We build end-of-line packing equipment and need our own four-axis palletizing robot arm, complete with bag gripper and floor mounting.
Feed mills want one arm to serve several conveyors and pallets around it.

1. Volume: 400 a year.
2. Payload: 130 kg at the tool face, gripper included.
3. Bags: woven, porous and dusty, 40 kg, about 850 x 420 x 175 mm. The line builder will space the pick-up rollers to suit the gripper.
4. Reach: bag centre 2.8 m from the swivel axis at pallet height (150 mm). At 2.4 m it must lay bags on layers 1.4 m above the floor.
5. Rate: 700 bags an hour, with a quarter turn between conveyor and pallet.
6. Turning: a full circle around the base, and any bag heading on the pallet.
7. The bag stays level throughout. Loss of power or air must not drop the arm or the bag.
8. Safety: ISO 10218-1. A runaway swivel at full load, reach and speed must be stopped within the machine.
9. Mass, with gripper and floor mounting but no bag: 1,700 kg at most, for the customers' forklifts. Floor mounting within 1.2 x 1.4 m.
10. Customers' other tools must fit: 50 H7 bore, six M10 on a 92 mm circle, six M10 and two 10 H7 dowel holes on 125 mm.
11. Site: feed dust, 3 x 400 V, air at 6 bar. The control cabinet stands apart and is not in this request.
12. Upkeep: the arm knows its position after six months unpowered. It can be greased and re-zeroed with the gripper on.
13. Cost aim: EUR 35,000 to make, without the cabinet.

We are a medium-sized machine builder with general machining, sheet, welding, finishing and assembly. Outside suppliers cover castings, forgings, extrusions, plastics, springs, heat treatment and catalogue parts. Our gear shop cuts teeth but cannot grind them.

## Design

## What the pallet asks of the arm

The shoulder stands 305 mm ahead of the swivel axis and 725 mm above the floor. A lower arm of 1,250, a forearm of 1,400 and a wrist offset of 255 give 305 + 1,250 + 1,400 + 255 = 3,210 mm. At pallet height the wrist pivot stands 150 + 496 + 225 = 871 mm up, only 146 above the shoulder, which costs 4 mm of reach.

The high layer at 2.4 m is the harder case. With the forearm at its limit of 17° above level, the tool face stands 2,055 mm above the floor. The opening forks sweep 496 mm below it, which leaves about 1,560 mm for the stack.

The governing loads are 130 kg held far forward, and the swivel at full speed with the arm straight and level.

## Level bags, and springs that share the weight

| Choice | Taken | Rejected, and why |
|---|---|---|
| Keeping level | two parallelograms in series | A servo wrist needs a fifth motor and reducer to buy, and puts their 18 kg or so at the tip |
| Moving the forearm | motor and reducer on the elbow | A crank and link from the shoulder would come within 12.5° of dead centre over 155° of elbow travel |
| Carrying the weight | spring balancer | A counterweight at 0.8 m needs 2,830 / (9.81 × 0.8) = 360 kg and breaks the mass limit |
| Holding a bag | forks under it, press plate above | Suction leaks through woven cloth; side clamps must squeeze the bag to carry it |

The rear link runs from the frame to a rocker on the elbow. The upper rod runs from the rocker to the wrist. The payload puts 130 × 9.81 × 0.255 = 325 N m into them. With the forearm 17° up, the rod's lever shrinks to 123 mm, so the rod carries 2.6 kN. Each of the five link eyes has its own pair of 40 mm taper roller bearings, set back to back on a shoulder and preloaded with a shim.

The shoulder's hardest pose has the lower arm about 60° forward and the forearm level. There it must hold 130 × 9.81 × 2.48 = 3,160 N m for the payload and an estimated 4,100 for the arm. Four nested springs in two cans pull 12.4 kN on a lever of 149 mm, taking off 1,850 N m. About 5,400 remains. With the arm fully forward they pull 17.0 kN on 166 mm and take off 2,830.

## Four drives

Motor torque passes through the gearing at 82 % efficiency, capped by the reducer's rating, or at peak by 2.5 times that.

| Axis | Need | Available |
|---|---|---|
| J1 swivel | acceleration only; inertia estimated at 2,500 kg m² | 12,250 N m peak, limited by the reducer: 4.9 rad/s² |
| J2 lower arm | 5,400 N m held | 0.82 × 171 × 44.6 = 6,250 rated |
| J3 forearm | 190 kg × 9.81 × 1.4 = 2,610, plus about 500 for the forearm | 4,900 rated, limited by the reducer |
| J4 flange | gripper and bag, about 12 kg m², to 535°/s in 0.2 s: 560 N m | 0.82 × 51 × 19 = 790 peak |

J1, J2 and J3 each have a 7 kW motor of the same type; J4 has one of 2 kW. Each has a spring-applied brake. The bought cycloidal reducers carry the joints on their own bearings, so the castings need no bearing seats at these joints.

J1's motor stands beside the axis and drives a hollow reducer through 23 and 90 teeth of module 3, leaving the middle free for cables. The teeth run at 11.8 m/s and cannot be ground here. Both gears are therefore cut last in steel already quenched and tempered, then nitrided, which hardly warps them.

## A full turn, and still a hard stop

Two fixed 45 mm pins at 290 mm radius would cost 18° of the circle. Instead, a pin on the base pushes a steel tube along a track under the frame to a shoulder at either end, 1° past ±180°. In a crash the tube folds. At an estimated 133 kN over 67 mm it absorbs 8.9 kJ, against 8.0 kJ in the moving arm and an estimated 1.1 in J1's spinning rotor and gears.

J2 and J3 stop on pressed pins with urethane sleeves.

## Iron below, aluminium above

Iron suits the base and frame, which need stiffness and don't swing out. The links are aluminium, since each kilogram there loads J2. At 400 a year, sand patterns serve the cost aim better than permanent dies for arms this long.

| Pieces | Material | Process and what it asks |
|---|---|---|
| Base, swivel frame, link bracket, balancer housing | ductile iron | sand cast, milled; mostly 1.1 to 1.5° draft and 3 mm stock on machined faces |
| Lower arm, forearm, rocker, links, wrist | A356, heat-treated | sand cast, milled; windows hold the arms' cores and are covered later |
| J1 gears | 42CrMo4 | turned, teeth cut last |
| Stop pins, balancer pin, pull rod | 42CrMo4 | turned; pull rod ground and chromed |
| Pivot pins, bearing covers, tool flange | C45 | turned, drilled |
| Balancer springs | spring steel | coiled, ends ground, shot-peened, preset |
| Floor plate and beams | S235 | flame-cut and sawn, welded |
| Window covers, connector panel, hose bracket | S235 | laser-cut flat, so no bending tools |
| Gripper frame, fork arms | 6061-T6 | sawn from bar or cut from plate, milled or drilled |
| Tines | stainless 304 | 12 mm rod, bent once |
| Spring guides, loop tray | acetal | moulded; 0.6° and 1° draft |

The lower arm's walls are mostly 13 mm and the forearm's about 10 mm. Each reducer output is centred by a pilot, with one dowel in a radial slot, so the dowel's distance from the centre needn't match exactly.

## Forks that stay shut

Twenty tines, ten a side, reach under the bag. Each carries 2 kg; acting about 105 mm out, that bends a 12 mm rod at 12 MPa at rest, and at about 21 with the press on the bag.

Each fork has a 100 mm cylinder on a 78 mm lever. Air holds 4,710 × 0.0781 = 368 N m. With no air, a sprung end lock holds 5,000 × 0.078 = 390. The fastest swing asks an estimated 259. The press cylinder runs at 1.5 bar, giving 295 N, so it steadies the bag without forcing the forks open.

## Lines across the joints

Eight lines rise through J1's cable tube, which has a bore of 88 mm. They lie free for at least 1.1 m, so half a turn twists them by about 165° a metre. Four continue in a sleeve up the lower arm and over the elbow to a box on the forearm. A conduit leads from there to the wrist.

One air tube and one signal cable cross J4 in a rolling loop in a tray, which allows ±360°. A slip ring and rotary union would do the same with two more bought units, against the cost aim.

## Build and service

1. Join J1's reducer, the stop track, cable tube and base to the frame; bolt the base to the floor plate and add J1's motor.
2. Fit J2's drive and the lower arm.
3. Fit the balancer with the arm 12° forward, its dead centre. A jack screw in its lid takes the spring force off the pin, for removal too.
4. Add the rear link and its bracket, then the forearm with its drive, the rocker, the wrist and the upper rod.
5. Lay the lines and fit the gripper.

Reamed holes line up at the zeros of J1, J2 and J3. The gripper's hood parts into two halves, and the tray is notched for J4's zero gauge. A battery keeps the turn counts and comes out with its own cover.

## Check against the brief

| Target | Verdict |
|---|---|
| 130 kg payload | J2 holds it at 86 % of rated torque, by estimated arm mass; to be tested. Beside a 40 kg bag the gripper may weigh 90 kg; its pieces add up to an estimated 70 |
| 400 a year | processes chosen for it; not costed |
| 40 kg woven bags | 448 mm between the two rows of tines takes the 420 mm width; grip to be tested |
| Reach 2.8 m; 1.4 m layers at 2.4 m | met: about 3.2 m; about 1.56 m |
| 700 bags an hour | open: two quarter turns take about 2.3 s of the 5.1 s cycle, but with 2.07 s of speeding up and braking at full reach they ask 12,250 × √(2.07 / 5.14) = 7,800 N m rms of J1, rated 4,900. Slower turns at the pallet's real reach must be worked out, or J1's drive enlarged; then to be tested |
| Full circle, any heading | met: ±180° and ±360° |
| Level bag | the linkage geometry keeps the flange level; tilt under load to be tested |
| Hold without power or air | brakes and end locks provided; to be tested |
| ISO 10218-1 | to be assessed together with the control cabinet |
| Swivel runaway | missed: even with the drive cut, an estimated 8.0 + 1.1 = 9.1 kJ meets a tube that takes 8.9; a motor that keeps driving at its peak adds 12.25 kN m × 0.23 rad = 2.8 kJ. Before release, tube and track must be lengthened so that the tube can fold over 0.125 m, a quarter more than the estimated 9.1 / (133 − 12.25 / 0.29) = 0.100 m, and must stop a swivel in a crash test with its motor still driving, without the longer tube bending sideways. The model still has the shorter tube and track |
| Mass 1,700 kg | 1,515 kg estimated; to be weighed |
| Floor 1.2 x 1.4 m | met: 1.0 x 1.2 m |
| Tool face | met: 50 mm bore, six M10 each on 92 and 125 mm, two reamed 10 mm holes on 125, once the gripper's two dowels are pulled out of the flange; H7 to be gauged |
| Feed dust | link pivots and reducers sealed; to be tested. The buyer must say whether the site is an explosion zone, for which motors and valves aren't specified |
| 3 x 400 V, air at 6 bar | met: 400 V motors; the fork forces above are at 6 bar |
| Six months unpowered | met: 10 Ah / 0.4 mA = 25,000 h, against 4,400 |
| Grease and zero with gripper on | access provided; to be tested |
| EUR 35,000 | not costed; passive levelling, common motor and bearing types, sand patterns and the cable loop serve it |

Weak spots still open:
- The sleeves at J2 and J3 cushion a run at teaching speed, not at full speed; these stops must be worked out for that, and strengthened if they fall short.
- Stop pins, sleeves and the crush tube are renewed after a crash; the buyer has yet to be asked.
- Only the controller keeps the forearm between 17° above and 117° below level; beyond that, links can meet. A stop on the rocker or safety-rated limits in the cabinet must prevent it.

design.py (build123d, millimetres) builds the pieces and their assembly, and ends with product, the parts list, where each made piece names the folder of its shop programs. Part 1 of 6:

FILE: design.py
"""Four-axis palletizing robot for 130 kg, with a bag fork gripper, on its floor plate."""

import math
from collections import defaultdict, namedtuple
from functools import cache, wraps

from build123d import *


# The arm's pieces are drawn in side view: X to the rear, Y up, Z from the centre plane toward the hose side.

# ---- Axes and pose
SHOULDER = (-305, 700)  # J2, from J1 and the base's underside
ARM = 1250
FOREARM = 1400
WRIST_AHEAD, WRIST_DROP = 255, 225
REAR_CRANK = (520, 235)  # rear parallelogram
FRONT_CRANK = (-328, 229)  # front parallelogram: 400 at 35 degrees
LINK_FOOT = (SHOULDER[0] + REAR_CRANK[0], SHOULDER[1] + REAR_CRANK[1])
TRUNNION = (296, 675)
LUG = (163, -42)  # the balancer's pin, from J2
BASE_TURN, ARM_LEAN, FOREARM_RISE, HAND_TURN = 42, 8, -7, 42
J1_RANGE, J2_RANGE, J4_RANGE = (-180, 180), (-95, 41), (-360, 360)
J3_RANGE = (-65, 90)  # from square to the lower arm; the controller also keeps the forearm between FOREARM_LIMITS
FOREARM_LIMITS = (-117, 17)  # from the horizontal

# ---- Foundry and fasteners
DRAFT = 1.5
STOCK = 3  # on cast faces that are machined
LEAD = 1  # lead-in chamfer of seats
EDGE_BREAK = 1  # round machined faces of castings and flame-cut plate; wide enough to cut where the raw outline wanders
CUP_GRIP = 0.05  # a bearing cup's seat in aluminium is so much smaller: P7
SLIP = 0.03  # off a shaft that is pushed into its seat
PITCH = {3: 0.5, 4: 0.7, 5: 0.8, 6: 1, 8: 1.25, 10: 1.5, 12: 1.75, 16: 2, 20: 2.5}
TAP_DRILL = {3: 2.5, 4: 3.3, 5: 4.2, 6: 5, 8: 6.8, 10: 8.5, 12: 10.2, 16: 14, 20: 17.5}
CLEAR = {3: 3.4, 4: 4.5, 5: 5.5, 6: 6.6, 8: 9, 10: 11, 12: 13.5, 16: 17.5, 20: 22}
HEAD_SEAT = {6: 11, 8: 15, 10: 18, 12: 20, 16: 28, 20: 42}
WASHER, WASHER_SEAT = (17, 30, 3), 32  # ISO 7089, under the M16 screws that bear on aluminium
SHIM = 0.5  # DIN 988, chosen at assembly to preload a pair of taper roller bearings
CORD, GROOVE = 3, (4, 2.3)  # an O-ring, and the width and depth of its groove: squeezed 23 %
ZERO_D = 12  # reamed holes that line up across J1, J2 and J3 at their zero, for the pin that sets the encoders

# ---- Bought drives. A reducer's z = 0 is the seat of its case flange, and its output looks along +z.
Reducer = namedtuple("Reducer", "flange_d flange barrel_d back front out_d face ring case_pcd case_m case_angles out_pcd out_m out_angles out_depth ratio rated dowel_d dowel_at")
Servo = namedtuple("Servo", "square flange spigot_d pcd m shaft_d shaft key body brake encoder_d encoder plug_d plug_l o_ring end_m")
POCKET_ANGLES = (45, 165, 285)  # the J2 output is screwed on between its three crankshafts
RV1 = Reducer(464, 37, 390, 40, 55, 350, 65, 18, 430, 12, tuple(7.5 + 15 * k for k in range(24)), 280, 16, tuple(15 + 30 * k for k in range(12)), 28, 34.6, 4900, 16, (-140, 0))
RV2 = Reducer(380, 30, 330, 60, 50, 290, 65, 18, 354, 12, tuple(10 + 20 * k for k in range(18)), 230, 16, tuple(a + b for a in POCKET_ANGLES for b in (-28.5, -9.5, 9.5, 28.5)), 28, 171, 7000, 16, (-88, 0))
RV3 = Reducer(325, 30, 280, 58, 55, 240, 67, 18, 304, 12, tuple(11.25 + 22.5 * k for k in range(16)), 190, 16, tuple(15 + 30 * k for k in range(12)), 28, 171, 4900, 16, (-95, 0))
RV4 = Reducer(190, 15, 140, 18, 40, 104, 52, 10, 166, 10, tuple(a + s * b for a in (90, 270) for s in (-1, 1) for b in (24, 47)), 80, 10, tuple(30 + 60 * k for k in range(6)), 20, 51, 412, 8, (0, 57))
RV4_FLATS, CASE_PILOT = 142, 16
DOWEL_IN, DOWEL_L = {16: 20, 8: 8}, {16: 50, 8: 16}  # how deep a dowel stands in a reducer's output, and its length
DOWEL_SLOT = {16: 20, 12: 14, 10: 12, 8: 10}  # the length of a dowel's slot
RV1_PORT, PORT_O_RING = (0, -140), 12  # the grease leaves the J1 reducer at its bottom, into the base
BIG = Servo(180, 20, 114.3, 200, 12, 35, 79, (10, 8), 185, 50, 100, 39, 46, 80, 130, 10)  # 7 kW
SMALL = Servo(130, 15, 110, 145, 8, 24, 55, (8, 7), 135, 42, 84, 36, 26, 56, 118, 8)  # 2 kW

# ---- Floor plate and beams
FLOOR = 25.4
FLOOR_X, FLOOR_HALF = (-430, 570), 430
BEAM_W, BEAM_H = 170, 50
ANCHOR_D, ANCHORS = 22, (-360, -75, 215, 500)

# ---- Base: Z up, X to the connector box
BASE_PARTING, BASE_FOOT, BASE_PAD, BASE_BLOCK, BASE_TOP = 6, 30, 40, 162, 245
BASE_DECK, BASE_WALL = 212, 16
BASE_BOLTS = [(sx * a, sy * b) for sx in (-1, 1) for sy in (-1, 1) for a, b in ((210, 300), (300, 210))]
BASE_JACKS = [(sx * 255, sy * 255) for sx in (-1, 1) for sy in (-1, 1)]
BASE_PINS = [(s * 232, sy * s * 232) for sy in (1, -1) for s in (-1, 1)]  # the first two take the dowels in the floor plate: one in a hole, one in a slot
FLOOR_DOWEL, FLOOR_DOWEL_FOOT = (16, 25), (20, 25)  # diameter and length, in the base and in the floor plate
BASE_REAR, BOX_FRONT, BOX_HALF = 460, 350, 266
BASE_HOLE = 160
DECK_FIXTURE, FOOT_FIXTURE = [(105, 0), (0, 105), (-105, 0), (0, -105)], [(-330, 110), (-330, -110), (410, 290), (410, -290)]
PANEL_SIZE, PANEL_T, PANEL_Z = (520, 140), 4.76, 85
PANEL_SCREWS = [(x, y) for x in (-246, -82, 82, 246) for y in (-58, 58)]
Socket = namedtuple("Socket", "x flange cut screws")  # heavy-duty bulkhead housings: place on the panel, flange, cut-out, fixing holes
POWER_SOCKET, SIGNAL_SOCKET = Socket(-88, (140, 43), (108, 35), (130, 32)), Socket(48, (113, 43), (82, 35), (103, 32))  # sizes 24B and 16B
AIR_PORTS, AIR_PORT_D = [(122, -18), (122, 18)], 20
BOARD_AT, EARTH_AT, BASE_EARTH = (184, 0), (-215, 0), (180, 0, BASE_DECK)
BATTERY_AT, BATTERY_COVER, BATTERY_OPENING = (402, -BOX_HALF - 4, 96), (100, 116), (58, 90)
BATTERY_FOOT, BATTERY_SCREWS = 4, [(0, -35), (0, 35)]
BOARD_SIZE, BOARD_T, BOARD_STAND = (90, 60), 1.6, 12
BOARD_PLUGS = (-33, 33)  # battery in, encoders out
BOARD_SCREWS = [(x, y) for x in (-40, 40) for y in (-25, 25)]
J1_DRAIN = (0, -240, 225)

# ---- J1 stop: a pin on the base pushes a crush tube along a track under the swivel frame, to the shoulders at either end, so that J1 makes its full turn and no more
# At full speed, load and reach J1 carries 8.0 kJ. The tube folds at 133 kN over 67 mm and takes 8.9 kJ in 13 degrees; folded, it still cannot pass the shoulders. It is renewed after a crash.
# Its first fold asks 163 kN: 650 MPa in the pin, which bears 1100 before it bends, 300 MPa in the pin's seat, and 100 at the pillar's foot.
J1_STOP_R, J1_STOP_SEAT, J1_STOP_L, J1_OVERRUN = 290, (45, 80), 54, 1  # the pin: its place, its seat, how far it stands out; degrees past the range
PILLAR = (246, 330, 58, 265)  # from, to, half its width, top
CRUSH_TUBE, CRUSH_CAP, CRUSH_R = (40, 4, 100), (76.2, 46, 15.88), 282  # diameter, wall, length; a cap's width, height and thickness; the tube's axis from J1
TRACK_WALLS, TRACK_GROOVE, TRACK_SLOT, TRACK_HALF = (237, 341), (247, 329), (265, 315), 41  # radii, the slot being the pin's way between the shoulders; half its angle
TRACK_FLOOR, TRACK_ROOF, TRACK_SCREWS = 277, 329, 37  # the screws of its two rails stand at this angle
CRUSH_TONGUE, CRUSH_PLAY = 6, 0.25  # each cap has a tongue so deep, which runs between the rails; they are set to it with a feeler
TRACK_RIB, TRACK_RIB_FACE = (280, 300), TRACK_FLOOR + CRUSH_CAP[1] + 0.5  # a machined rib under the roof keeps the caps down
CRUSH_HALF = CRUSH_TUBE[2] / 2 + CRUSH_CAP[2]
CRUSH_SWING = J1_OVERRUN + math.degrees(math.asin((CRUSH_HALF + J1_STOP_SEAT[0] / 2) / J1_STOP_R))
J1_ZERO = (J1_STOP_R, 44)

# ---- Swivel frame
J1_SEAT, J1_MOTOR_FACE = 305, 430
# Pinion and centre gear run at 11.8 m/s, so their flanks are finished after the quench. The shop grinds no teeth: both are cut from steel that comes quenched and tempered to 32 HRC,
MODULE, PINION_TEETH, WHEEL_TEETH, BACKLASH = 3, 23, 90, 0.1
GEAR_CENTRES = MODULE * (PINION_TEETH + WHEEL_TEETH) / 2
GEAR_Y, WHEEL_W, WHEEL_WEB, PINION_W, PINION_L, PINION_HUB = 351, 30, 14, 33, 60, 56
WHEEL_BORE, WHEEL_PCD, WHEEL_DISH = 120, 142, 220
TUBE_D, TUBE_BORE, TUBE_FLANGE, TUBE_PCD, TUBE_TOP = 100, 88, (140, 8), 122, 434
TUBE_SEAL, TUBE_GUARD = (100, 120, 12), (82, 88.6, 20, 100, 4)
J2_SEAT, J2_MOTOR_FACE, J2_BARREL = 10, -166, 205
FAR_CHEEK = (-6, 64)
BRACKET_SCREWS = [(x, y) for x in (150, 275) for y in (380, 426)]
BRACKET_DOWELS = [(150, 403), (275, 403)]
BRACKET_FOOT = 262
FRAME_SIDE, FRAME_TOP = 336, 990
FIXTURE_HOLES = [(275, -60), (200, -200), (130, -250), (-130, -250), (-200, -200), (-200, 200), (-238, 106)]
FRAME_HOLDER = (-80, 362, 300)
LINE_GUIDE = (-32, 416, 150)  # a ring that keeps the sleeve's four lines 24 or more from the balancer's nose in every pose, and lets them twist
J1_NIPPLE, J2_NIPPLE = (-60, J1_MOTOR_FACE, -62), (SHOULDER[0], SHOULDER[1] + 108, J2_MOTOR_FACE)
J2_DRAIN = (SHOULDER[0] - 37, SHOULDER[1] - 102, J2_MOTOR_FACE)
LEAD_HOLDER = (200, 790, FAR_CHEEK[0] + 2)
FRAME_WINDOW, FRAME_NEAR = (-288, 422, 38), 55
FRAME_VENT, ARM_VENT = ((432, -60), (60, 90)), ((162, 164), (90, 60))  # oval core holes in the fronts of pedestal and lower arm: middle and size, in Y and Z
J2_STOP_R, J2_STOPS, J2_STOP_FACE = 240, (37, 201), 20
J2_DOG_R, J2_ZERO = 238, 92
J2_DOG_CORNERS = [(230, -3), (254, -3), (254, 3), (230, 3)]  # the stop pins strike the dog's flat flanks: radius and angle of its corners
J2_DOG_PAD, J2_DOG_FILLET = 100, 4  # inside the lower arm the hub's thick floor runs on so far round the stop dog; the radius at the dog's foot
STOP_SEAT, STOP_COLLAR, STOP_SHANK = (36, 72), (39, 3), (30, 38)  # a stop pin: diameter and length
BUFFER_D, PIN_GRIP = 40, 0.05  # the pins are so much larger than their seats
J2_STOP_BACK = J2_STOP_FACE - STOP_SEAT[1] - 9  # the back of the frame's two stop bosses

# ---- Passive pivots: z = 0 is the face of the piece that holds the pin, +z runs through the eye
HOLDER, EYE_GAP, EYE_W, EYE_R = 70, 4, 70, 55
PIN_FLANGE, PIN_PCD, PIN_SEAT = (92, 12), 74, 50
SEAL = (45, 75, 8)
CONE = (40, 68, 19, 19, 14.5)  # taper roller bearing 32008: bore, outside, T, B, C
CONE_AT, CONE_END, CUP_SHOULDER = 15, 70, 58  # the backs of the two cones; the pair stands back to back, its pressure centres 47 apart
EYE_CORE = 50
RETAINER = (48, 6)
COVER, COVER_PCD = (108, 13), 90
FOOT_BUSH, FOOT_ROOM = (52, 20), 55  # it floats in the far cheek, and is screwed fast where the foot pin has led it
ELBOW_FLANGE, ELBOW_PCD, ELBOW_SPIGOT = (110, 18), 84, 15
ROCKER_IN = 226
ROCKER_OUT = ROCKER_IN + HOLDER
LINK_OUT = ROCKER_IN - EYE_GAP
LINK_IN = LINK_OUT - EYE_W
LINK_BOW, LINK_WIDTH = 165, 88
LINK_LUGS = ((165, 308), (156, 338))  # the two ends of a small lug on its back, to each side of the middle
ROD_HEIGHT, ROD_BOSSES = 52, (-270, -560, -840, -1130)
ROCKER_FIXTURE = [(-150, 132), (-45, 105), (110, 92), (400, 212)]

# ---- Lower arm
ARM_PARTING, ARM_HUB_FACE, ARM_IN, ARM_OUT, ARM_HEAD = 118, 62, 91, 295, 217
ARM_HUB_R, ARM_HEAD_R, ARM_WALL = 195, 160, 13
ARM_PAD, ARM_WINDOWS, ARM_COVER = 298, [(-44, 444), (-44, 846)], (130, 140)
ARM_FIXTURE = 85, 73  # radii of the holes that hold it for machining
ARM_HOLDER_X = 30  # from the cover's middle
TONGUE, TONGUE_SCREWS = (70, 108), [(ARM_HOLDER_X + s * 22, 95) for s in (-1, 1)]  # each cover reaches on under the sleeve, toward the other: width and reach
HEAD_RELIEF, HEAD_FLOOR, HEAD_BOSS = 138, 175, 200
J3_STOP_R, J3_STOPS, J3_DOG, J3_STOP_LUG = 195, (-5, 184), 102, (82, 158)
J3_LUG_CORNERS, J3_LUG_R = [(J3_STOP_R, 0), (170, 35), (120, 0)], 32  # the forearm's stop pin strikes a lug's flat flank, and the lug leans on the arm's wall: radius and angle of its corners
RELIEF_CORNER = 8  # where the lugs meet the head
J3_ZERO = (0, -196)
COVER_T, COVER_R, COVER_INSET = 6.35, 18, 13

# ---- Forearm
FORE_HALF, FORE_HUB_R, FORE_TIP_R, FORE_WALL = 74, 167, 62, 10
J3_SEAT, J3_MOTOR_FACE = 78, -18
J3_BOSS_R, J3_BOSS_BLEND = 48, (210, 27, 40)  # the lug round the J3 stop pin, and its blends into the hub: radius and angle of their centres, their own radius
J3_NIPPLE, J3_DRAIN = ((0, s * 110, J3_MOTOR_FACE) for s in (1, -1))
TIP_NIPPLE = (-FOREARM, FORE_TIP_R, 0)
FORE_PAD, FORE_COVER = J3_SEAT, (108, 134)
FORE_NEAR_WINDOW, FORE_FAR_WINDOWS = -703, (-1020, -540)
FORE_BAND, FORE_BOSSES = (164, 176), (-370, -272)  # the near window's pad runs across the whole side; two bosses for a load bracket
WRIST_CONE = (50, 90, 21.75, 20, 17)  # taper roller bearing 30210
WRIST_SEAL, WRIST_CONE_AT = (70, 95, 10), 62
FORE_FIXTURE = (-1270, -800, -320)

# ---- Wrist
CHEEK_IN, CHEEK_OUT, CHEEK_R = 80, 144, 69
HORN_FACE = LINK_IN - EYE_GAP
WRIST_CAP, WRIST_CAP_FLATS, WRIST_PCD = (138, 10), 128, 112
J4_SEAT, J4_MOTOR_FACE = -153, -22
WRIST_BOX_AT, WRIST_BOX_SCREWS = (-265, -75), [(-55, 40), (55, 40)]
WRIST_PADS, WRIST_PLUG = (-269, -200), (-274, -72, 102)
WRIST_BARREL, WRIST_RECESS, WRIST_BOSS = (164, 200), (-105, -39), (-80, 0)
WRIST_BAR, REGULATOR_AT = (-432, -186, -38, -2), (-410, -20)
WRIST_FIXTURE = [(-362, 60), (-215, 208), (-75, 62)]
J4_DRAIN = (RV4.barrel_d / 2, 0, 25.5)  # in the reducer's case, below its discs
J4_ZERO_D, J4_ZERO_Y = 8, -140  # a two-pin gauge spans the holes in barrel and tool flange
FLANGE_D, FLANGE_T, FLANGE_BORE, FLANGE_PCDS, FLANGE_SPIGOT = 142, 20, (50, 8), (92, 125), (40, 4)

# ---- Balancer: its origin is the trunnion, X along the rod
CAN_PLANE, CAN_FRONT, CAN_REAR, CAN_R, CAN_PITCH, CAN_WALL, CAN_BOSS = 145, -296, 172, 71, 78, 8, 77.5
CAN_PORTS, CAN_PORT_D, CAN_RIB = [(128, s * CAN_PITCH) for s in (-1, 1)], 44, 14  # a plugged boss on each can, for greasing its springs; the rib between the cans
CAN_FLOOR, LID_T, LID_SCREWS = -275, 15.88, [(y, z) for y in (-133, 133) for z in (-55, 55)]
Spring = namedtuple("Spring", "wire d coils free seat")  # seat: how high it stands on the floor of its guide, at each end
JACK_SCREW, JACK_NUT = (16, 25), (24, 8)  # in the lid, on the rod's axis
# A guide runs between the two springs from each end. It leaves 0.85 a side to an outer spring that is coiled 1.4 too narrow, and to an inner one that is 1 too wide and swells 0.9 more.
PILOT_D, PILOT_H, SPRING_GUIDE = 50, 5, (88.5, 83.5, 112, 0.6)  # the guide's outside and bore at its floor, length, draft
GUIDE_CORNER = (1.5, 4)  # radii where its wall meets its floor, inside and outside
PILOT_RELIEF = (64, 1.5)  # round each pilot, for the stub of the guide's gate: diameter and depth
OUTER_SPRING, INNER_SPRING = Spring(13, 120, 14.5, 620, 0), Spring(8.5, 80, 21.5, 610, PILOT_H)  # nested, of opposite hands
PULL_ROD_D, PULL_REACH, CROSSHEAD_T = 25, 582, 20
ROD_EYE, ROD_THREAD, ROD_NUT = (54, 40, 88), (20, 1.5, 28), (30, 10)  # radius, width, reach of its shank; thread, pitch, how far the rod is screwed in; across flats, height
ROD_COVER_TURN = 30  # the screws of the eye's cover stand clear of the rod's thread
TRUNNION_BUSH, GUIDE_BUSH = (40, 46, 22, 52, 3), (25, 32, 12, 39, 3)  # bore, outside, length, flange, its thickness
WIPER = (25, 40, 7)
LUG_BEARING, LUG_SEAL = (35, 72, 23), (45, 62, 8)  # spherical roller bearing 22207, which bears 85 kN at rest
# The pin's flange is let into the lug. Its six M10 clamp it with 150 kN and would let it lift at 2200 N m; the springs' 17 kN bend it with 680.
LUG_FACE, LUG_FLANGE, LUG_SEAT, LUG_SCREWS = 105, (100, 18), (46, 24), (76, tuple(15 + 60 * k for k in range(6)))

# ---- Cables, hose holders and junction boxes
POWER_D, ARM_POWER_D, J4_POWER_D, SIGNAL_D, ARM_SIGNAL_D, AIR_D, TUBE_8 = 18, 22, 12, 9, 14, 12, 8
HARNESS_RING, HARNESS = 28, {0: AIR_D, 45: POWER_D, 90: SIGNAL_D, 135: SIGNAL_D, 180: POWER_D, 225: ARM_SIGNAL_D, 270: ARM_POWER_D, 315: AIR_D}  # radius and angles in the cable tube
LINE_STARTS = {270: (POWER_SOCKET.x - 35, 0), 180: (POWER_SOCKET.x, 0), 45: (POWER_SOCKET.x + 35, 0), 225: (SIGNAL_SOCKET.x - 24, 0), 90: (SIGNAL_SOCKET.x, 0), 135: (SIGNAL_SOCKET.x + 24, 0),
               315: AIR_PORTS[0], 0: AIR_PORTS[1]}  # on the panel, and in the entry plate behind it
ENTRY_PLATE, ENTRY_STAND, ENTRY_POSTS = (-145, 137, 41, 20), 50, [(x, y) for x in (-130, 98) for y in (-34, 34)]  # from, to, half its height, thickness
WINDOW_LINES = {180: (12, 0), 135: (-14, 0)}  # in the grommet of the frame's window
Holder = namedtuple("Holder", "d height foot screws")
SLEEVE, LEADS, HOLDER_FOOT = Holder(62, 58, (96, 40), 36), Holder(35, 41, (66, 32), 24), 10
TRUNK = Holder(42.5, 45, (76, 36), 28)  # corrugated conduit NW36, bore 36.3: its five lines fill 45 % of it, and lie within 29.2
HOSE_BRACKET_RISE = 125
ARM_BOX, ARM_BOX_RISE, WRIST_BOX = (190, 220, 96), 42, (150, 108, 76)
GLANDS = {20: (13, 25, 27, 9), 32: (21, 36, 35, 10), 50: (43, 56, 38, 12), 63: (63, 75, 32, 12)}  # thread: bore, across flats, height, thread's length
ARM_BOX_ENTRIES = {"sleeve": (63, "-X", (-ARM_BOX[0] / 2, 30, 46)), "J3 power": (32, "-X", (-ARM_BOX[0] / 2, -40, 26)), "J3 encoder": (20, "-X", (-ARM_BOX[0] / 2, -40, 68)),
                   "trunk out": (50, "+X", (ARM_BOX[0] / 2, 30, 37))}
WRIST_BOX_ENTRIES = {"trunk in": (50, "-X", (-WRIST_BOX[0] / 2, 12, 36)), "tool air": (20, "+X", (WRIST_BOX[0] / 2, 28, 50)), "tool signal": (20, "+X", (WRIST_BOX[0] / 2, -20, 34)),
                     "J4 power": (20, "+Y", (-10, WRIST_BOX[1] / 2, 38)), "J4 encoder": (20, "+Y", (30, WRIST_BOX[1] / 2, 38))}

# ---- Gripper: origin on the tool flange, X along the bag, Z up
HAND_PLATE = (468, 296, 19.05)
CROSS_X, CROSS_BEAM, CROSS_SCREWS = 215, (38.1, 620, 76.2), (-110, 0, 110)
TIE_D, TIE_Y = 40, 286
BLOCK_H, BLOCK_BOLTS, BLOCK_FOOT = 36.5, 105, 15  # pillow block UCP205
FORK_Y, FORK_Z = 215, -HAND_PLATE[2] - CROSS_BEAM[2] - BLOCK_H
FORK_SHAFT, FORK_JOURNAL = (30, 474), 25.02  # m6 in the pillow blocks
FORK_ARM_X, FORK_ARM_T, FORK_LEG, FORK_LEVER = 165, 19.05, (30, 70), (10, 82)
FORK_PIN = (8, 60)  # a spring pin through each arm and its shaft
RAIL, RAIL_L, RAIL_DROPS = 30, 750, (168, 263)
TINE_D, TINE_PITCH, TINES, TINE_TOP, TINE_DROP, TINE_REACH, TINE_BEND = 12, 78, 10, 150, 313, 190, 24
ROD_END_SMALL = (16, 21, 15, 42, 64, 22, 16, 1.5, 28)
FORK_STROKE, FORK_CYLINDER, FORK_TILT = 60, (113.5, 157, 41, 10, 28), 12  # square, body, rear eye, rod's shoulder, its thread; it rises to its lever
FORK_BORE, FORK_CAPS, FORK_ROD, PISTON_NUT = 100, (30, 45), 25, (24, 8)
FORK_LOCK, SWITCH = (40, 24), (26, 6, 5)  # the end lock under the front cap; a cylinder switch
CLEVIS, CLEVIS_SCREWS, PIN_SPACER = (63.5, 50.8, 124), [(x, y) for x in (-20, 20) for y in (-14, 14)], (30, 8)
PRESS_PLATE, PRESS_T, PRESS_LIP, PRESS_STROKE, PRESS_OUT = (500, 264), 4.76, 30, 100, 88
PRESS_CYLINDER = (65.5, 145, 8, 46.5)  # square, body, rod's shoulder, screws apart
GUIDES, GUIDE_D, GUIDE_L, GUIDE_PCD = [(-102, 120), (102, -120)], 20, 235, 43
HOOD, HOOD_POST, HOOD_SKIRT, HOOD_T, HOOD_HOLE = (290, 400), 85, 62, 1.9, 240
HOOD_SEAM = 1  # between its two halves, which slide off sideways for the J4 drain plug and the zero gauge
HOOD_TOP = HOOD_POST + HOOD_T
HOOD_POSTS = [(x, y) for x in (-130, 130) for y in (-138, 138)]
VALVES_AT, VALVE_SCREWS = (174, 10), [(0, -45), (0, 45)]
# Air tube and cable cross J4 in a loop that lies in a tray round the tool flange, one on the other: from a clip on the wrist along the tray's hub, back in a bend, and along its wall
# to a clip on the gripper. Over the two turns of J4 the bend rolls 460 degrees round the hub and 260 along the wall; its radius is 29, and 25 where the loop lies double on the hub.
TRAY_BORE, TRAY_D, TRAY_H, TRAY_T, TRAY_DRAFT = 145, 292, 22, 3, 1
TRAY_LUGS, TRAY_GATE, TRAY_EXIT, TRAY_NOTCH = [(x, y) for x in (-141, 141) for y in (-68, 68)], (-80, 80), (-29, 34), 14  # the exit's place and width; the notches are for the zero gauge
LOOP_R, LOOP_SPARE, TOOL_CABLE_D = (80, 138), 10, 6  # on hub and wall; degrees left on the hub at the end of the range
CLIP_D, CLIP_R, CLIP_W, CLIP_T, CLIP_REACH = 14, 10, 15, 2, 16  # a P-clip: bore, outer radius, width, its two legs, its screw from the lines
TRAY_CLIP, ARM_CLIPS, LOOP_ARM_SCREWS = 132, ((-40, 103), (-8, 32)), [(-24, 103), (24, 103)]  # the loop's arm hangs on the front of the wrist's barrel: Y and Z
TRAY_SCREWS, TRAY_SLEEVE = [*TRAY_LUGS, (0, TRAY_CLIP - CLIP_REACH)], (6.4, 8, TRAY_T)  # a steel sleeve in each hole takes the screw's force
BAG = (-460, 390, 424)  # from, to, width


# ================================================================ Shapes and features
def polar(r, angle, centre=(0, 0)):
    return centre[0] + r * math.cos(math.radians(angle)), centre[1] + r * math.sin(math.radians(angle))


def circle_of(pcd, angles, centre=(0, 0)):
    """Places on a pitch circle: at the angles given, or so many evenly."""
    return [polar(pcd / 2, a, centre) for a in (angles if not isinstance(angles, int) else [360 * k / angles for k in range(angles)])]


def on_z(points, z, centre=(0, 0)):
    return [(x + centre[0], y + centre[1], z) for x, y in points]


def on_y(points, y, centre=(0, 0)):
    return [(x + centre[0], y, z + centre[1]) for x, z in points]


def corners(x0, x1, y0, y1, r):
    return [(x0 + r, y0 + r, r), (x1 - r, y0 + r, r), (x1 - r, y1 - r, r), (x0 + r, y1 - r, r)]


def around(centre, size, r):
    return corners(centre[0] - size[0] / 2, centre[0] + size[0] / 2, centre[1] - size[1] / 2, centre[1] + size[1] / 2, r)


def oblong(length, width):
    return [(s * (length - width) / 2, 0, width / 2) for s in (-1, 1)]


def outline(circles, inset=0, z=0):
    """Arcs and tangents round a row of circles (x, y, r), anticlockwise; a negative r is a hollow."""
    row = [(x, y, r - inset) for x, y, r in circles]
    if len(row) == 1:
        return Wire.make_circle(row[0][2], Plane((row[0][0], row[0][1], z)))
    pairs = list(zip(row, row[1:] + row[:1]))
    normals = [math.degrees(math.atan2(b[1] - a[1], b[0] - a[0]) - math.acos((a[2] - b[2]) / math.dist(a[:2], b[:2]))) for a, b in pairs]
    edges = []
    for k, (a, b) in enumerate(pairs):
        start, end = normals[k - 1], normals[k]
        sweep = (end - start) % 360 if a[2] > 0 else -((start - end) % 360)
        edges.append(Edge.make_three_point_arc(*[(*polar(a[2], start + sweep * t, a), z) for t in (0, 0.5, 1)]))
        edges.append(Edge.make_line((*polar(a[2], end, a), z), (*polar(b[2], end, b), z)))
    return Wire(edges)


def slab(circles, z0, z1, parting=0, edge=0, inset=0, draft=DRAFT):
    """An outline drawn from z0 to z1, with draft away from the parting; edge rounds the faces that leave it."""
    widest = min(max(parting, z0), z1)
    solid = Solid.make_loft([outline(circles, inset + abs(z - widest) * math.tan(math.radians(draft)), z) for z in sorted({z0, widest, z1})], ruled=True)
    rims = [e for e in solid.edges() if any(abs(e.start_point().Z - z) + abs(e.end_point().Z - z) < 1e-6 for z in {z0, z1} - {widest})]
    return solid.fillet(edge, rims) if edge else solid


def prism(circles, z0, z1, plane=Plane.XY, inset=0):
    return plane * Solid.extrude(Face(outline(circles, inset, z0)), (0, 0, z1 - z0))


def spun(profile, place=Location()):
    """A closed profile of (radius, z) revolved about Z."""
    points = [p for p, q in zip(profile, profile[1:] + profile[:1]) if math.dist(p, q) > 1e-9]
    return place * Solid.revolve(Face(Wire.make_polygon([(r, 0, z) for r, z in points])), 360, Axis.Z)


def ring(d0, d1, z0, z1):
    return [(d0 / 2, z0), (d1 / 2, z0), (d1 / 2, z1), (d0 / 2, z1)]


def sector(radii, half, z0, z1):
    """A part of a ring, half degrees to each side of -X."""
    return Rot(0, 0, 180 - half) * Solid.revolve(Face(Wire.make_polygon([(r, 0, z) for r, z in ring(2 * radii[0], 2 * radii[1], z0, z1)])), 2 * half, Axis.Z)


def core_hole(x, y, d, z0, z1, parting=0):
    """A cast hole along the pull: narrowest at the parting."""
    waist = min(max(parting, z0), z1)
    return spun([(0, z0), *[(d / 2 + abs(z - waist) * math.tan(math.radians(DRAFT)), z) for z in sorted({z0, waist, z1})], (0, z1)], Pos(x, y))


UPRIGHT = Rot(-90, 0, 0)  # turns Z up into a side view's Y
FRONT_VIEW = Plane(origin=(0, 0, 0), x_dir=(0, 1, 0), z_dir=(1, 0, 0))  # (Y, Z), drawn along X
PLAN_VIEW = Plane(origin=(0, 0, 0), x_dir=(1, 0, 0), z_dir=(0, -1, 0))  # (X, Z), drawn along -Y
WAYS = {"+X": (1, 0, 0), "-X": (-1, 0, 0), "+Y": (0, 1, 0), "-Y": (0, -1, 0), "+Z": (0, 0, 1), "-Z": (0, 0, -1)}
OPPOSITE = {"+Z": "-Z", "-Z": "+Z"}
ACROSS = {"+X": "+Y", "-X": "+Y", "+Y": "+X", "-Y": "+X", "+Z": "+X", "-Z": "+X"}
POINT = 1 / math.tan(math.radians(59))  # a drill's cone, for each mm of radius
_features = []


def facing(way, at=(0, 0, 0)):
    return Plane(origin=at, x_dir=WAYS[ACROSS[way]], z_dir=WAYS[way]).location


def piece(make):
    """Builds a piece once, and keeps its machined features for the programs and the thread lists."""
    @cache
    @wraps(make)
    def built(*sizes):
        _features.append([])
        part = make(*sizes)
        part.features = _features.pop()
        return part
    return built


def feature(kind, name, way, points, tool, **sizes):
    """Cuts the tool's shape at each point; way is the side that it is worked from."""
    _features[-1].append(dict(kind=kind, name=name, way=way, points=points, **sizes))
    add([facing(way, p) * tool for p in points], mode=Mode.SUBTRACT)


def faced(name, way, points, d, stock=2 * STOCK, void=0):
    """A round machined face; void: the diameter that is already open."""
    feature("face", name, way, points, spun(ring(0, d, 0, stock)), d=d, stock=stock, void=void)


def skimmed(name, way, points, size, stock=2 * STOCK):
    """An oblong machined face."""
    feature("pad", name, way, points, prism(around((0, 0), size, 10), 0, stock), size=size, stock=stock)


def swept(name, way, at, radii, half, stock):
    """A machined face on a part of a ring."""
    feature("sector", name, way, [at], sector(radii, half, 0, stock), radii=radii, half=half, stock=stock)


def broken(name, way, points, size=EDGE_BREAK):
    """Chamfers the outer edge of the flat faces that lie round these points."""
    level = [f.outer_wire() for f in faces().filter_by(Plane(facing(way))) if abs((f.center() - Vector(points[0])).dot(Vector(WAYS[way]))) < 1e-3]
    rims = [max((rim for rim in level if Face(rim).is_inside(p)), key=lambda rim: rim.length) for p in points]
    _features[-1].append(dict(kind="rim", name=name, way=way, points=points, rims=rims, size=size))
    chamfer([edge for rim in rims for edge in rim.edges()], size)


def bored(name, way, points, d, depth, void=0, lead=LEAD, through=False, fit=True):
    """A seat with its lead-in."""
    floor = -depth - through
    feature("bore", name, way, points, spun([(0, floor), (d / 2, floor), (d / 2, -lead), (d / 2 + lead, 0), (d / 2 + lead, 0.5), (0, 0.5)]), d=d, depth=depth, void=void, lead=lead, through=through, fit=fit)


def drilled(name, way, points, d, depth, above=0, through=True):
    profile = ring(0, d, -depth - 0.5, above) if through else [(0, -depth - POINT * d / 2), (d / 2, -depth), (d / 2, above), (0, above)]
    feature("drill", name, way, points, spun(profile), d=d, depth=depth, above=above, through=through)


def sunk(name, way, points, d, depth):
    """A counterbore."""
    feature("sink", name, way, points, spun(ring(0, d, -depth, 0)), d=d, depth=depth)


def reamed(name, way, points, d, depth, through=False, beyond=0):
    """beyond: how much deeper the drill goes than the reamer."""
    pilot = d - (0.2 if d <= 13 else 0.5)
    profile = ring(0, d, -depth - 0.5, 0) if through else [(0, -depth - beyond - POINT * pilot / 2), (pilot / 2, -depth - beyond), (pilot / 2, -depth), (d / 2, -depth), (d / 2, 0), (0, 0)]
    feature("ream", name, way, points, spun(profile), d=d, depth=depth, pilot=pilot, drill_depth=depth + beyond, through=through)


def tapped(name, way, points, m, depth, through=False, drill_depth=None, above=0, pitch=None):
    """drill_depth: the core hole goes on so far."""
    core, pitch = (m - pitch, pitch) if pitch else (TAP_DRILL[m], PITCH[m])
    deep = drill_depth or depth + math.ceil(3 * pitch)
    profile = ring(0, m, -depth - 0.5, above) if through else [(0, -deep - POINT * core / 2), (core / 2, -deep), (core / 2, -depth), (m / 2, -depth), (m / 2, above), (0, above)]
    feature("tap", name, way, points, spun(profile), d=m, pitch=pitch, core=core, depth=depth, drill_depth=deep, above=above, through=through)


def cover_screws(size):
    return [(sx * (size[0] / 2 - COVER_INSET), sy * (size[1] / 2 - COVER_INSET)) for sx in (-1, 1) for sy in (-1, 1)]


def arm_cover_screws(side=1):
    return cover_screws(ARM_COVER) + [(x, side * y) for x, y in TONGUE_SCREWS]


def pin_seat(name, way, at):
    """The bore and tapped holes for a flanged pin."""
    bored(name + " seat", way, [at], PIN_SEAT, HOLDER, void=PIN_SEAT - 10, through=True)
    tapped(name + " screws", way, on_z(circle_of(PIN_PCD, 6), at[2], at), 8, 22)


def behind(at, way, depth):
    return tuple(Vector(at) - Vector(WAYS[way]) * depth)


def eye_nipple(way, at, side, radius):
    """Where the nipple stands on an eye's rim, between its two bearings."""
    return behind(behind(at, way, EYE_GAP + EYE_W - (CONE_AT + CONE_END) / 2), side, -radius)


def eye_seat(name, way, at, side, radius):
    """A cup's seat on each side of a shoulder; the cover's tapped holes at the front, the seal's seat at the back, and a grease way from the rim."""
    back, front, sealed = OPPOSITE[way], EYE_GAP + EYE_W - CONE_END + CONE[2], SEAL[2] + 1
    inner = CONE_AT + CONE[2] - EYE_GAP
    bored(name + " bearing seat", way, [at], CONE[1] - CUP_GRIP, front, void=EYE_CORE)
    bored(name + " shoulder", way, [behind(at, way, front)], CUP_SHOULDER, EYE_W - front - inner, void=EYE_CORE, lead=0, through=True)
    bored(name + " seal seat", back, [behind(at, way, EYE_W)], SEAL[1], sealed, void=EYE_CORE)
    bored(name + " bearing seat", back, [behind(at, way, EYE_W - sealed)], CONE[1] - CUP_GRIP, inner - sealed, void=EYE_CORE)
    tapped(name + " cover screws", way, on_z(circle_of(COVER_PCD, 6), at[2], at), 6, 16)
    grease_ways(name, side, [eye_nipple(way, at, side, radius)], radius - CUP_SHOULDER / 2 + 2, above=1)


def stop_seats(way, points, face):
    faced("stop faces", way, points, face, STOCK + 1)
    bored("stop pin seats", way, points, STOP_SEAT[0], STOP_SEAT[1] + 1)


def dowel_slot(name, way, at, dowel_at, d, depth):
    """A pilot or a first dowel alone centres a piece; the dowel that clocks it stands in a slot, radial from at, so that their distance needn't match."""
    size, angle = (DOWEL_SLOT[d], d + SLIP), WAYS[way][2] * math.degrees(math.atan2(dowel_at[1], dowel_at[0]))
    feature("slot", name + " dowel slot", way, on_z([dowel_at], at[2], at), Rot(0, 0, angle) * prism(oblong(*size), -depth - 0.5, 0), size=size, angle=angle, depth=depth)


def socket_screws(size):
    return [(sx * size.screws[0] / 2, sy * size.screws[1] / 2) for sx in (-1, 1) for sy in (-1, 1)]


def case_seat(axis, way, at, unit, void):
    """A reducer's pilot, and behind it the room for its barrel."""
    deep = CASE_PILOT + 2
    bored(axis + " case seat", way, [at], unit.barrel_d, deep, void=void)
    bored(axis + " barrel room", way, [tuple(Vector(at) - Vector(WAYS[way]) * deep)], unit.barrel_d - 1, unit.back + 2 - deep, void=void, lead=0, fit=False)


def motor_seat(axis, way, at, motor, void):
    """The bore for a motor's spigot, and round it the groove for its O-ring."""
    d, (width, deep) = motor.o_ring + CORD, GROOVE
    bored(axis + " motor seat", way, [at], motor.spigot_d, 8, void=void)
    feature("groove", axis + " motor seat", way, [at], spun(ring(d - width, d + width, -deep, 0)), d=d, depth=deep)


def grease_ways(axis, way, points, deep, above=0):
    tapped(axis + " grease way", way, points, 10, 11, drill_depth=deep, above=above, pitch=1)


def both_faces(name, points, d, z0, z1, void=0):
    faced(name, "+Z", on_z(points, z1), d, void=void)
    faced(name, "-Z", on_z(points, z0), d, void=void)


def both_rims(name, points, z0, z1):
    broken(name, "+Z", on_z(points, z1))
    broken(name, "-Z", on_z(points, z0))


def stepped(z0, steps, edge, side):
    """(radius, z) along steps of (diameter, z at its end), with the exposed corners chamfered; side: 1 outside, -1 inside."""
    points, beyond = [], -side * math.inf
    for k, (d, z1) in enumerate(steps):
        before, after = (steps[k - 1][0] if k else beyond), (steps[k + 1][0] if k + 1 < len(steps) else beyond)
        start, end = (min(edge, side * (d - other) / 4) if d and side * (d - other) > 0 else 0 for other in (before, after))
        points += [(d / 2 - side * start, z0), (d / 2, z0 + start), (d / 2, z1 - end), (d / 2 - side * end, z1)]
        z0 = z1
    return [p for k, p in enumerate(points) if not k or math.dist(p, points[k - 1]) > 1e-9]


def turned(z0, outside, inside=None, edge=0.5):
    """A round body from z0 up: steps of (diameter, z at its end), outside and inside."""
    out, bore = stepped(z0, outside, edge, 1), stepped(z0, inside or [(0, outside[-1][1])], edge, -1)
    _features[-1].append(dict(kind="turn", outside=out, inside=bore))
    add(spun(out + [p for p in bore[::-1]] if any(r for r, z in bore) else out + [(0, out[-1][1]), (0, z0)]))


def threaded(name, m, pitch, z0, z1):
    """An outside thread on the Z axis, from its tip at z0."""
    _features[-1].append(dict(kind="thread", name=name, d=m, pitch=pitch, z0=z0, z1=z1))


def blanked(circles, thickness, openings=()):
    """A flat piece: its outline, and the outlines of its holes."""
    _features[-1].append(dict(kind="blank", outline=circles, openings=list(openings), thickness=thickness))
    extrude(Face(outline(circles), [outline(o) for o in openings]), amount=thickness, dir=(0, 0, 1))


def holes(points, d):
    return [[(x, y, d / 2)] for x, y in points]


def lip(edge, turn, width, thickness, radius, angle, leg):
    """A flange bent up from a sheet's edge, which lies edge from the middle, toward +X before it is turned."""
    centre = (edge, thickness + radius)
    inner, outer = ([polar(r, -90 + angle * t, centre) for t in (0, 0.5, 1)] for r in (radius, radius + thickness))
    with BuildPart() as flange:
        with BuildSketch(Plane.XZ):
            with BuildLine():
                ThreePointArc(*outer)
                Polyline(outer[2], polar(leg, angle, outer[2]), polar(leg, angle, inner[2]), inner[2])
                ThreePointArc(*inner[::-1])
                Line(inner[0], outer[0])
            make_face()
        extrude(amount=width / 2, both=True)
    return Rot(0, 0, turn) * flange.part


def gear_face(teeth):
    """Involute teeth, 20 degrees, the first on +X."""
    pitch_r = MODULE * teeth / 2
    base_r, tip_r, root_r = pitch_r * math.cos(math.radians(20)), pitch_r + MODULE, pitch_r - 1.25 * MODULE
    roll = lambda r: math.degrees(math.tan(a := math.acos(min(base_r / r, 1))) - a)
    half = lambda r: 90 / teeth - math.degrees(BACKLASH / 2 / pitch_r) + roll(pitch_r) - roll(r)
    radii = [max(base_r, root_r) + (tip_r - max(base_r, root_r)) * t for t in (0, 0.15, 0.4, 0.7, 1)]
    edges = []
    for k in range(teeth):
        middle, following = 360 * k / teeth, 360 * (k + 1) / teeth
        rise, fall = ([Vector(*polar(r, middle + s * half(r))) for r in radii[::-s]] for s in (-1, 1))
        edges += [Edge.make_spline(rise), Edge.make_three_point_arc(rise[-1], polar(tip_r, middle), fall[0]), Edge.make_spline(fall)]
        gap = [Vector(*polar(root_r, a)) for a in (middle + half(radii[0]), (middle + following) / 2, following - half(radii[0]))]
        edges.append(Edge.make_three_point_arc(*gap))
        if root_r < base_r:
            edges += [Edge.make_line(fall[-1], gap[0]), Edge.make_line(gap[2], polar(base_r, following - half(base_r)))]
    return Face(Wire(edges))


def toothed(teeth, z0, z1):
    """Cuts the tooth gaps into a turned blank."""
    _features[-1].append(dict(kind="hob", teeth=teeth, z0=z0, z1=z1))
    gaps = Face(Wire.make_circle(MODULE * (teeth / 2 + 2)), [gear_face(teeth).outer_wire()])
    extrude(Pos(0, 0, z0) * gaps, amount=z1 - z0, dir=(0, 0, 1), mode=Mode.SUBTRACT)


def block(x0, x1, y0, y1, z0, z1, mode=Mode.ADD):
    add(Solid.make_box(x1 - x0, y1 - y0, z1 - z0, Plane((x0, y0, z0))), mode=mode)


def rod(d, z0, z1, places=(Location(),), mode=Mode.ADD, bore=0):
    add([spun(ring(bore, d, z0, z1), place) for place in places], mode=mode)


def at_xy(points):
    return [Pos(x, y) for x, y in points]


# ================================================================ Castings: the form that the pattern gives, its cores, then the machining
BASE_OUTLINE = [(440, 287, 25), (278, 374, -60), (190, 323, 30), (-190, 323, 30), (0, 0, 395), (-358, 128, 20), (-372, 85, -22), (-372, -85, -22), (-358, -128, 20),
                (0, 0, 395), (-120, -351, 30), (130, -351, 30), (278, -374, -60), (440, -287, 25)]
BASE_BLOCKS = [corners(100, BOX_FRONT + 40, -165, 165, 30), corners(-130, 130, 150, 353, 30), [(-135, -150, 30), (-135, -272, 30), (0, 0, 330), (135, -272, 30), (135, -150, 30)]]
BASE_BOX = corners(BOX_FRONT, BASE_REAR + 5.5, -BOX_HALF, BOX_HALF, 16)
BASE_NOSE, BASE_NOSE_TOP = corners(-70, 70, -379, -270, 24), 95


def base_feet(sx, sy):
    row = [(sx * x, sy * y, r) for x, y, r in ((300, 210, 26), (210, 300, 26), (165, 235, 16), (235, 165, 16))]
    return row if sx * sy > 0 else row[::-1]


@cache
def base_form():
    with BuildPart() as form:
        add(slab(BASE_OUTLINE, BASE_PARTING, BASE_FOOT, BASE_PARTING, edge=6))
        column = spun([(0, BASE_FOOT - 2), (288, BASE_FOOT - 2), (250, 85), (238, BASE_TOP + STOCK), (0, BASE_TOP + STOCK)])
        add(column.fillet(80, [e for e in column.edges().filter_by(GeomType.CIRCLE) if abs(e.radius - 250) < 0.1]))
        add([slab(block, BASE_PARTING + 2, BASE_BLOCK - 2, edge=12) for block in BASE_BLOCKS])
        add(slab(BASE_BOX, BASE_PARTING, BASE_BLOCK, edge=6, draft=1.1))
        add(slab(BASE_NOSE, BASE_PARTING + 2, BASE_NOSE_TOP, edge=8))
        add(slab(corners(*PILLAR[:2], -PILLAR[2], PILLAR[2], 14), BASE_BLOCK - 6, PILLAR[3] + STOCK, edge=2))
        add(slab(corners(PILLAR[0] - 24, PILLAR[0] + 24, 12 - PILLAR[2], PILLAR[2] - 12, 8), BASE_BLOCK - 6, BASE_TOP - 14, edge=4))  # ties the pillar to the column
        add(prism(corners(BATTERY_AT[0] - 52, BATTERY_AT[0] + 52, BASE_PARTING + 10, BASE_BLOCK - 7, 8), BOX_HALF - 12, -BATTERY_AT[1], PLAN_VIEW))  # pad of the battery cover
        add([slab(base_feet(sx, sy), -STOCK, BASE_PAD + STOCK, BASE_PARTING, edge=2) for sx in (-1, 1) for sy in (-1, 1)])
    return form.part


@cache
def base_cores():
    """One core, standing on its print under the foot."""
    below, roof = -30, BASE_BLOCK - BASE_WALL - 2
    with BuildPart() as core:
        add(spun([(0, below), (232, below), (234, BASE_PARTING), (232, 85), (222, BASE_DECK - 15), (208, BASE_DECK - STOCK), (BASE_HOLE / 2, BASE_DECK - STOCK), (BASE_HOLE / 2, BASE_TOP + STOCK), (BASE_HOLE / 2 - 1, BASE_TOP + 30), (0, BASE_TOP + 30)]))
        add([slab(block, below, roof, BASE_PARTING, edge=6, inset=BASE_WALL) for block in BASE_BLOCKS])
        add(slab(corners(BOX_FRONT + BASE_WALL, BASE_REAR - 24, BASE_WALL - BOX_HALF, BOX_HALF - BASE_WALL, 12), below, roof + 2, BASE_PARTING, edge=6))
        add(slab(BASE_NOSE, below, BASE_NOSE_TOP - BASE_WALL, BASE_PARTING, edge=4, inset=BASE_WALL))
        add(spun([(0, roof - 4), (27, roof - 4), (18.5, PILLAR[3] - J1_STOP_SEAT[1] - 6), (16.5, PILLAR[3] - 12), (0, PILLAR[3] - 12)], Pos(J1_STOP_R, 0)))  # in the stop pillar
        add(prism(corners(-232, 232, PANEL_Z - 46, PANEL_Z + 46, 12), BASE_REAR - 40, BASE_REAR + 20, FRONT_VIEW))
        add(prism(around(BATTERY_AT[::2], BATTERY_OPENING, 8), BOX_HALF - 30, BOX_HALF + 14, PLAN_VIEW))
    return [core.part]

@piece
def make_base():
    feet = [(sx * 238, sy * 238, 0) for sx in (-1, 1) for sy in (-1, 1)]
    output = circle_of(RV1.out_pcd, RV1.out_angles)
    with BuildPart() as base:
        add(base_form())
        add(base_cores(), mode=Mode.SUBTRACT)
        skimmed("feet", "-Z", feet, (184, 184), STOCK + 1)
        faced("output screw seats", "-Z", on_z(output, BASE_DECK), HEAD_SEAT[16], STOCK + 1)
        skimmed("earth point", "-Z", [BASE_EARTH], (24, 84), STOCK + 1)
        faced("top", "+Z", [(0, 0, BASE_TOP)], 484, void=BASE_HOLE - 2)
        bored("J1 output seat", "+Z", [(0, 0, BASE_TOP)], RV1.out_d, BASE_TOP - J1_SEAT + RV1.face, void=BASE_HOLE - 2)
        dowel_slot("J1", "+Z", (0, 0, J1_SEAT - RV1.face), RV1.dowel_at, RV1.dowel_d, J1_SEAT - RV1.face - BASE_DECK + STOCK)
        faced("bolt seats", "+Z", on_z(BASE_BOLTS, BASE_PAD), HEAD_SEAT[20], STOCK + 1)
        skimmed("panel face", "+X", [(BASE_REAR, 0, 84)], (2 * BOX_HALF + 110, 180))
        skimmed("stop pillar", "+Z", [(J1_STOP_R - 2, 0, PILLAR[3])], (90, 2 * PILLAR[2] + 6))
        bored("stop pin seat", "+Z", [(J1_STOP_R, 0, PILLAR[3])], J1_STOP_SEAT[0], J1_STOP_SEAT[1] + 1)
        drilled("J1 output screws", "+Z", on_z(output, J1_SEAT - RV1.face), CLEAR[16], J1_SEAT - RV1.face - BASE_DECK)
        drilled("floor bolts", "+Z", on_z(BASE_BOLTS, BASE_PAD), CLEAR[20], BASE_PAD)
        drilled("fixture holes", "+Z", on_z(DECK_FIXTURE, BASE_TOP), 9, BASE_TOP - BASE_DECK + STOCK, above=STOCK)
        drilled("fixture holes", "+Z", on_z(FOOT_FIXTURE, BASE_FOOT), 9, BASE_FOOT - BASE_PARTING)
        tapped("levelling screws", "+Z", on_z(BASE_JACKS, BASE_PAD + STOCK), 16, BASE_PAD + STOCK, through=True)
        tapped("panel screws", "+X", [(BASE_REAR, y, PANEL_Z + z) for y, z in PANEL_SCREWS], 6, 16)
        tapped("battery cover screws", "-Y", on_y(cover_screws(BATTERY_COVER), BATTERY_AT[1], BATTERY_AT[::2]), 6, 14)
        tapped("earth screw", "-Z", [BASE_EARTH], 6, 15)
        reamed("floor dowels", "+Z", on_z([BASE_PINS[0], *BASE_PINS[2:]], BASE_PAD + STOCK), FLOOR_DOWEL[0], BASE_PAD + STOCK, through=True)
        dowel_slot("floor", "-Z", (0, 0, 0), BASE_PINS[1], FLOOR_DOWEL[0], BASE_PAD + STOCK)
        reamed("J1 zero", "+Z", [(*J1_ZERO, PILLAR[3])], ZERO_D, 14)
        drilled("J1 grease port", "+Z", [(*RV1_PORT, J1_SEAT - RV1.face)], 8, J1_SEAT - RV1.face - J1_DRAIN[2], through=False)
        grease_ways("J1", "-Y", [J1_DRAIN], RV1_PORT[1] - J1_DRAIN[1] + 3, above=1)
    return base.part


STOP_RAILS = {"Inner stop rail": (TRACK_WALLS[0], TRACK_SLOT[0]), "Outer stop rail": (TRACK_SLOT[1], TRACK_WALLS[1])}


def rail_screws(radii):
    return [polar(sum(radii) / 2, 180 + s * TRACK_SCREWS) for s in (-1, 1)]


FRAME_PEDESTAL = [(-305, 335, 22), (-135, 335, 22), (-142, 660, 22), (*SHOULDER, 120), (-478, 600, 30)]
FRAME_APRON = [(-305, 335, 21), (-135, 335, 21), (-139, 545, 20), (*SHOULDER, -RV2.flange_d / 2 - 8), (-429, 515, 18)]  # the pedestal's near side, round the J2 reducer
APRON_HORN = corners(-190, -120, 535, 620, 6)  # the apron's rear tip, which the pedestal's core leaves solid
FRAME_CHEEK = [(145, 345, 25), (278, 345, 25), (402, 540, -99), (*TRUNNION, 66), (296, 790, 50), (*LINK_FOOT, 62), (150, 740, 30)]


@cache
def frame_form():
    with BuildPart() as form:
        add(spun(ring(0, 666, 280, 360), UPRIGHT) & slab(corners(-360, 360, J1_SEAT - 8, 348, 12), -340, 340, draft=1.2))  # turntable
        add(UPRIGHT * sector(TRACK_WALLS, TRACK_HALF, 260, 360) & slab(corners(-360, 360, TRACK_FLOOR - 5.8, 348, 12), -340, 340, draft=1.1))  # stop track
        add(spun(ring(0, 470, 310, 420), UPRIGHT) & slab(corners(-260, 260, 320, 412, 12), -240, 240, draft=1.2))  # gear case
        add(slab(corners(-106, 106, 330, J1_MOTOR_FACE + 9, 18), -272, 85, edge=6, draft=1.2))  # J1 motor pad
        add(slab(corners(-150, 150, J1_SEAT - 3, 360, 16), 0, FRAME_SIDE + STOCK, draft=1.1))  # side pad
        add(slab(corners(FRAME_HOLDER[0] - 56, FRAME_HOLDER[0] + 56, 330, FRAME_HOLDER[1] + 10, 8), 0, FRAME_HOLDER[2] + 24, edge=3, draft=1.1))
        add(slab(corners(LINE_GUIDE[0] - 26, LINE_GUIDE[0] + 26, 396, LINE_GUIDE[1] + 6, 6), 0, LINE_GUIDE[2] + 54, edge=3, draft=1.1))
        barrel = spun([(0, J2_MOTOR_FACE - STOCK), (132, J2_MOTOR_FACE - STOCK), (134, -140), (J2_BARREL - 2, -80), (J2_BARREL, 0), (J2_BARREL - 0.5, J2_SEAT + STOCK), (0, J2_SEAT + STOCK)], Pos(*SHOULDER))
        add(barrel.fillet(20, [e for e in barrel.edges().filter_by(GeomType.CIRCLE) if -145 < e.center().Z < -70]))
        add([slab(FRAME_PEDESTAL, -150, 0, edge=14), slab(FRAME_APRON, 0, FRAME_NEAR, edge=12)])
        for angle in J2_STOPS:
            add(slab([(*polar(J2_STOP_R, angle, SHOULDER), 34), (*polar(170, angle, SHOULDER), 50)], J2_STOP_BACK, J2_SEAT + 2, edge=5))
            add(slab([(*polar(J2_STOP_R, angle, SHOULDER), 30)], 0, J2_STOP_FACE + STOCK))
        add(slab([(*polar(J2_DOG_R, J2_ZERO, SHOULDER), 17), (*polar(185, J2_ZERO, SHOULDER), 30)], -24, J2_SEAT + 2, edge=4))
        add(slab(FRAME_CHEEK, FAR_CHEEK[0] + 1, 30, edge=4))
        add([slab([(*centre, 57)], FAR_CHEEK[0] - STOCK, FAR_CHEEK[1] + STOCK, edge=2) for centre in (TRUNNION, LINK_FOOT)])
        add([slab(corners(x - 26, x + 26, J1_SEAT + 2, 453, 14), 0, ROCKER_IN + STOCK, draft=1.2) for x, y in BRACKET_DOWELS])  # ribs that carry the link bracket
        add(core_hole(*TRUNNION, PIN_SEAT - 10, -20, 80), mode=Mode.SUBTRACT)
        add(core_hole(*LINK_FOOT, FOOT_ROOM - 10, -20, 80), mode=Mode.SUBTRACT)
    return form.part


@cache
def frame_cores():
    """The J1 gear case with the turntable's hollow underside and its stop track, the J2 grease room and the hollow of the pedestal."""
    top = J1_MOTOR_FACE + 20
    with BuildPart() as gears:
        add(spun([(0, 275), (318, 275), (318, 320), (314, 324), (248, 324), (242, 318), (242, 288), (190, 288), (190, 378), (178, 390), (55, 390), (55, top), (0, top)], UPRIGHT))
        add(prism(corners(-86, 86, -GEAR_CENTRES - 82, -120, 20), -386, -345, PLAN_VIEW))
        add(spun([(0, 380), (52, 380), (52, top), (0, top)], Pos(0, 0, -GEAR_CENTRES) * UPRIGHT))
        add(UPRIGHT * sector(TRACK_WALLS, TRACK_HALF, 260, 360), mode=Mode.SUBTRACT)
        add(UPRIGHT * sector(TRACK_SLOT, TRACK_HALF + 1, 262, TRACK_ROOF - 3))
        shoulders = [Rot(0, 0, s * CRUSH_SWING) * Pos(-J1_STOP_R, -s * (CRUSH_HALF + 50), TRACK_FLOOR) * Box(200, 100, 200, mode=Mode.PRIVATE) for s in (-1, 1)]
        add(UPRIGHT * sector(TRACK_GROOVE, TRACK_HALF, 262, TRACK_ROOF).cut(*shoulders))
        add(UPRIGHT * sector(TRACK_RIB, TRACK_HALF - 4, TRACK_RIB_FACE - STOCK, TRACK_ROOF + 1), mode=Mode.SUBTRACT)
    grease = spun([(0, -195), (50, -195), (52, -130), (105, -128), (160, -72), (160, J2_SEAT + STOCK), (159, 40), (0, 40)], Pos(*SHOULDER))
    with BuildPart() as hollow:
        add(prism([(-289, 356, 14), (-148, 356, 14), (-152, 600, 14), (-462, 600, 14)], -132, 38))
        add(spun([(0, -150), (112, -150), (180, -82), (180, -40), (196, -26), (196, -14), (216, -4), (216, 60), (0, 60)], Pos(*SHOULDER)), mode=Mode.SUBTRACT)
        add(spun([(0, 300), (208, 300), (208, 388), (188, 408), (0, 408)], UPRIGHT), mode=Mode.SUBTRACT)
        add(prism(APRON_HORN, -14, 60), mode=Mode.SUBTRACT)
        add(slab([FRAME_WINDOW], -180, 85))
        add(prism(around(*FRAME_VENT, 29), -440, -320, FRONT_VIEW))
    return [gears.part, grease, hollow.part]
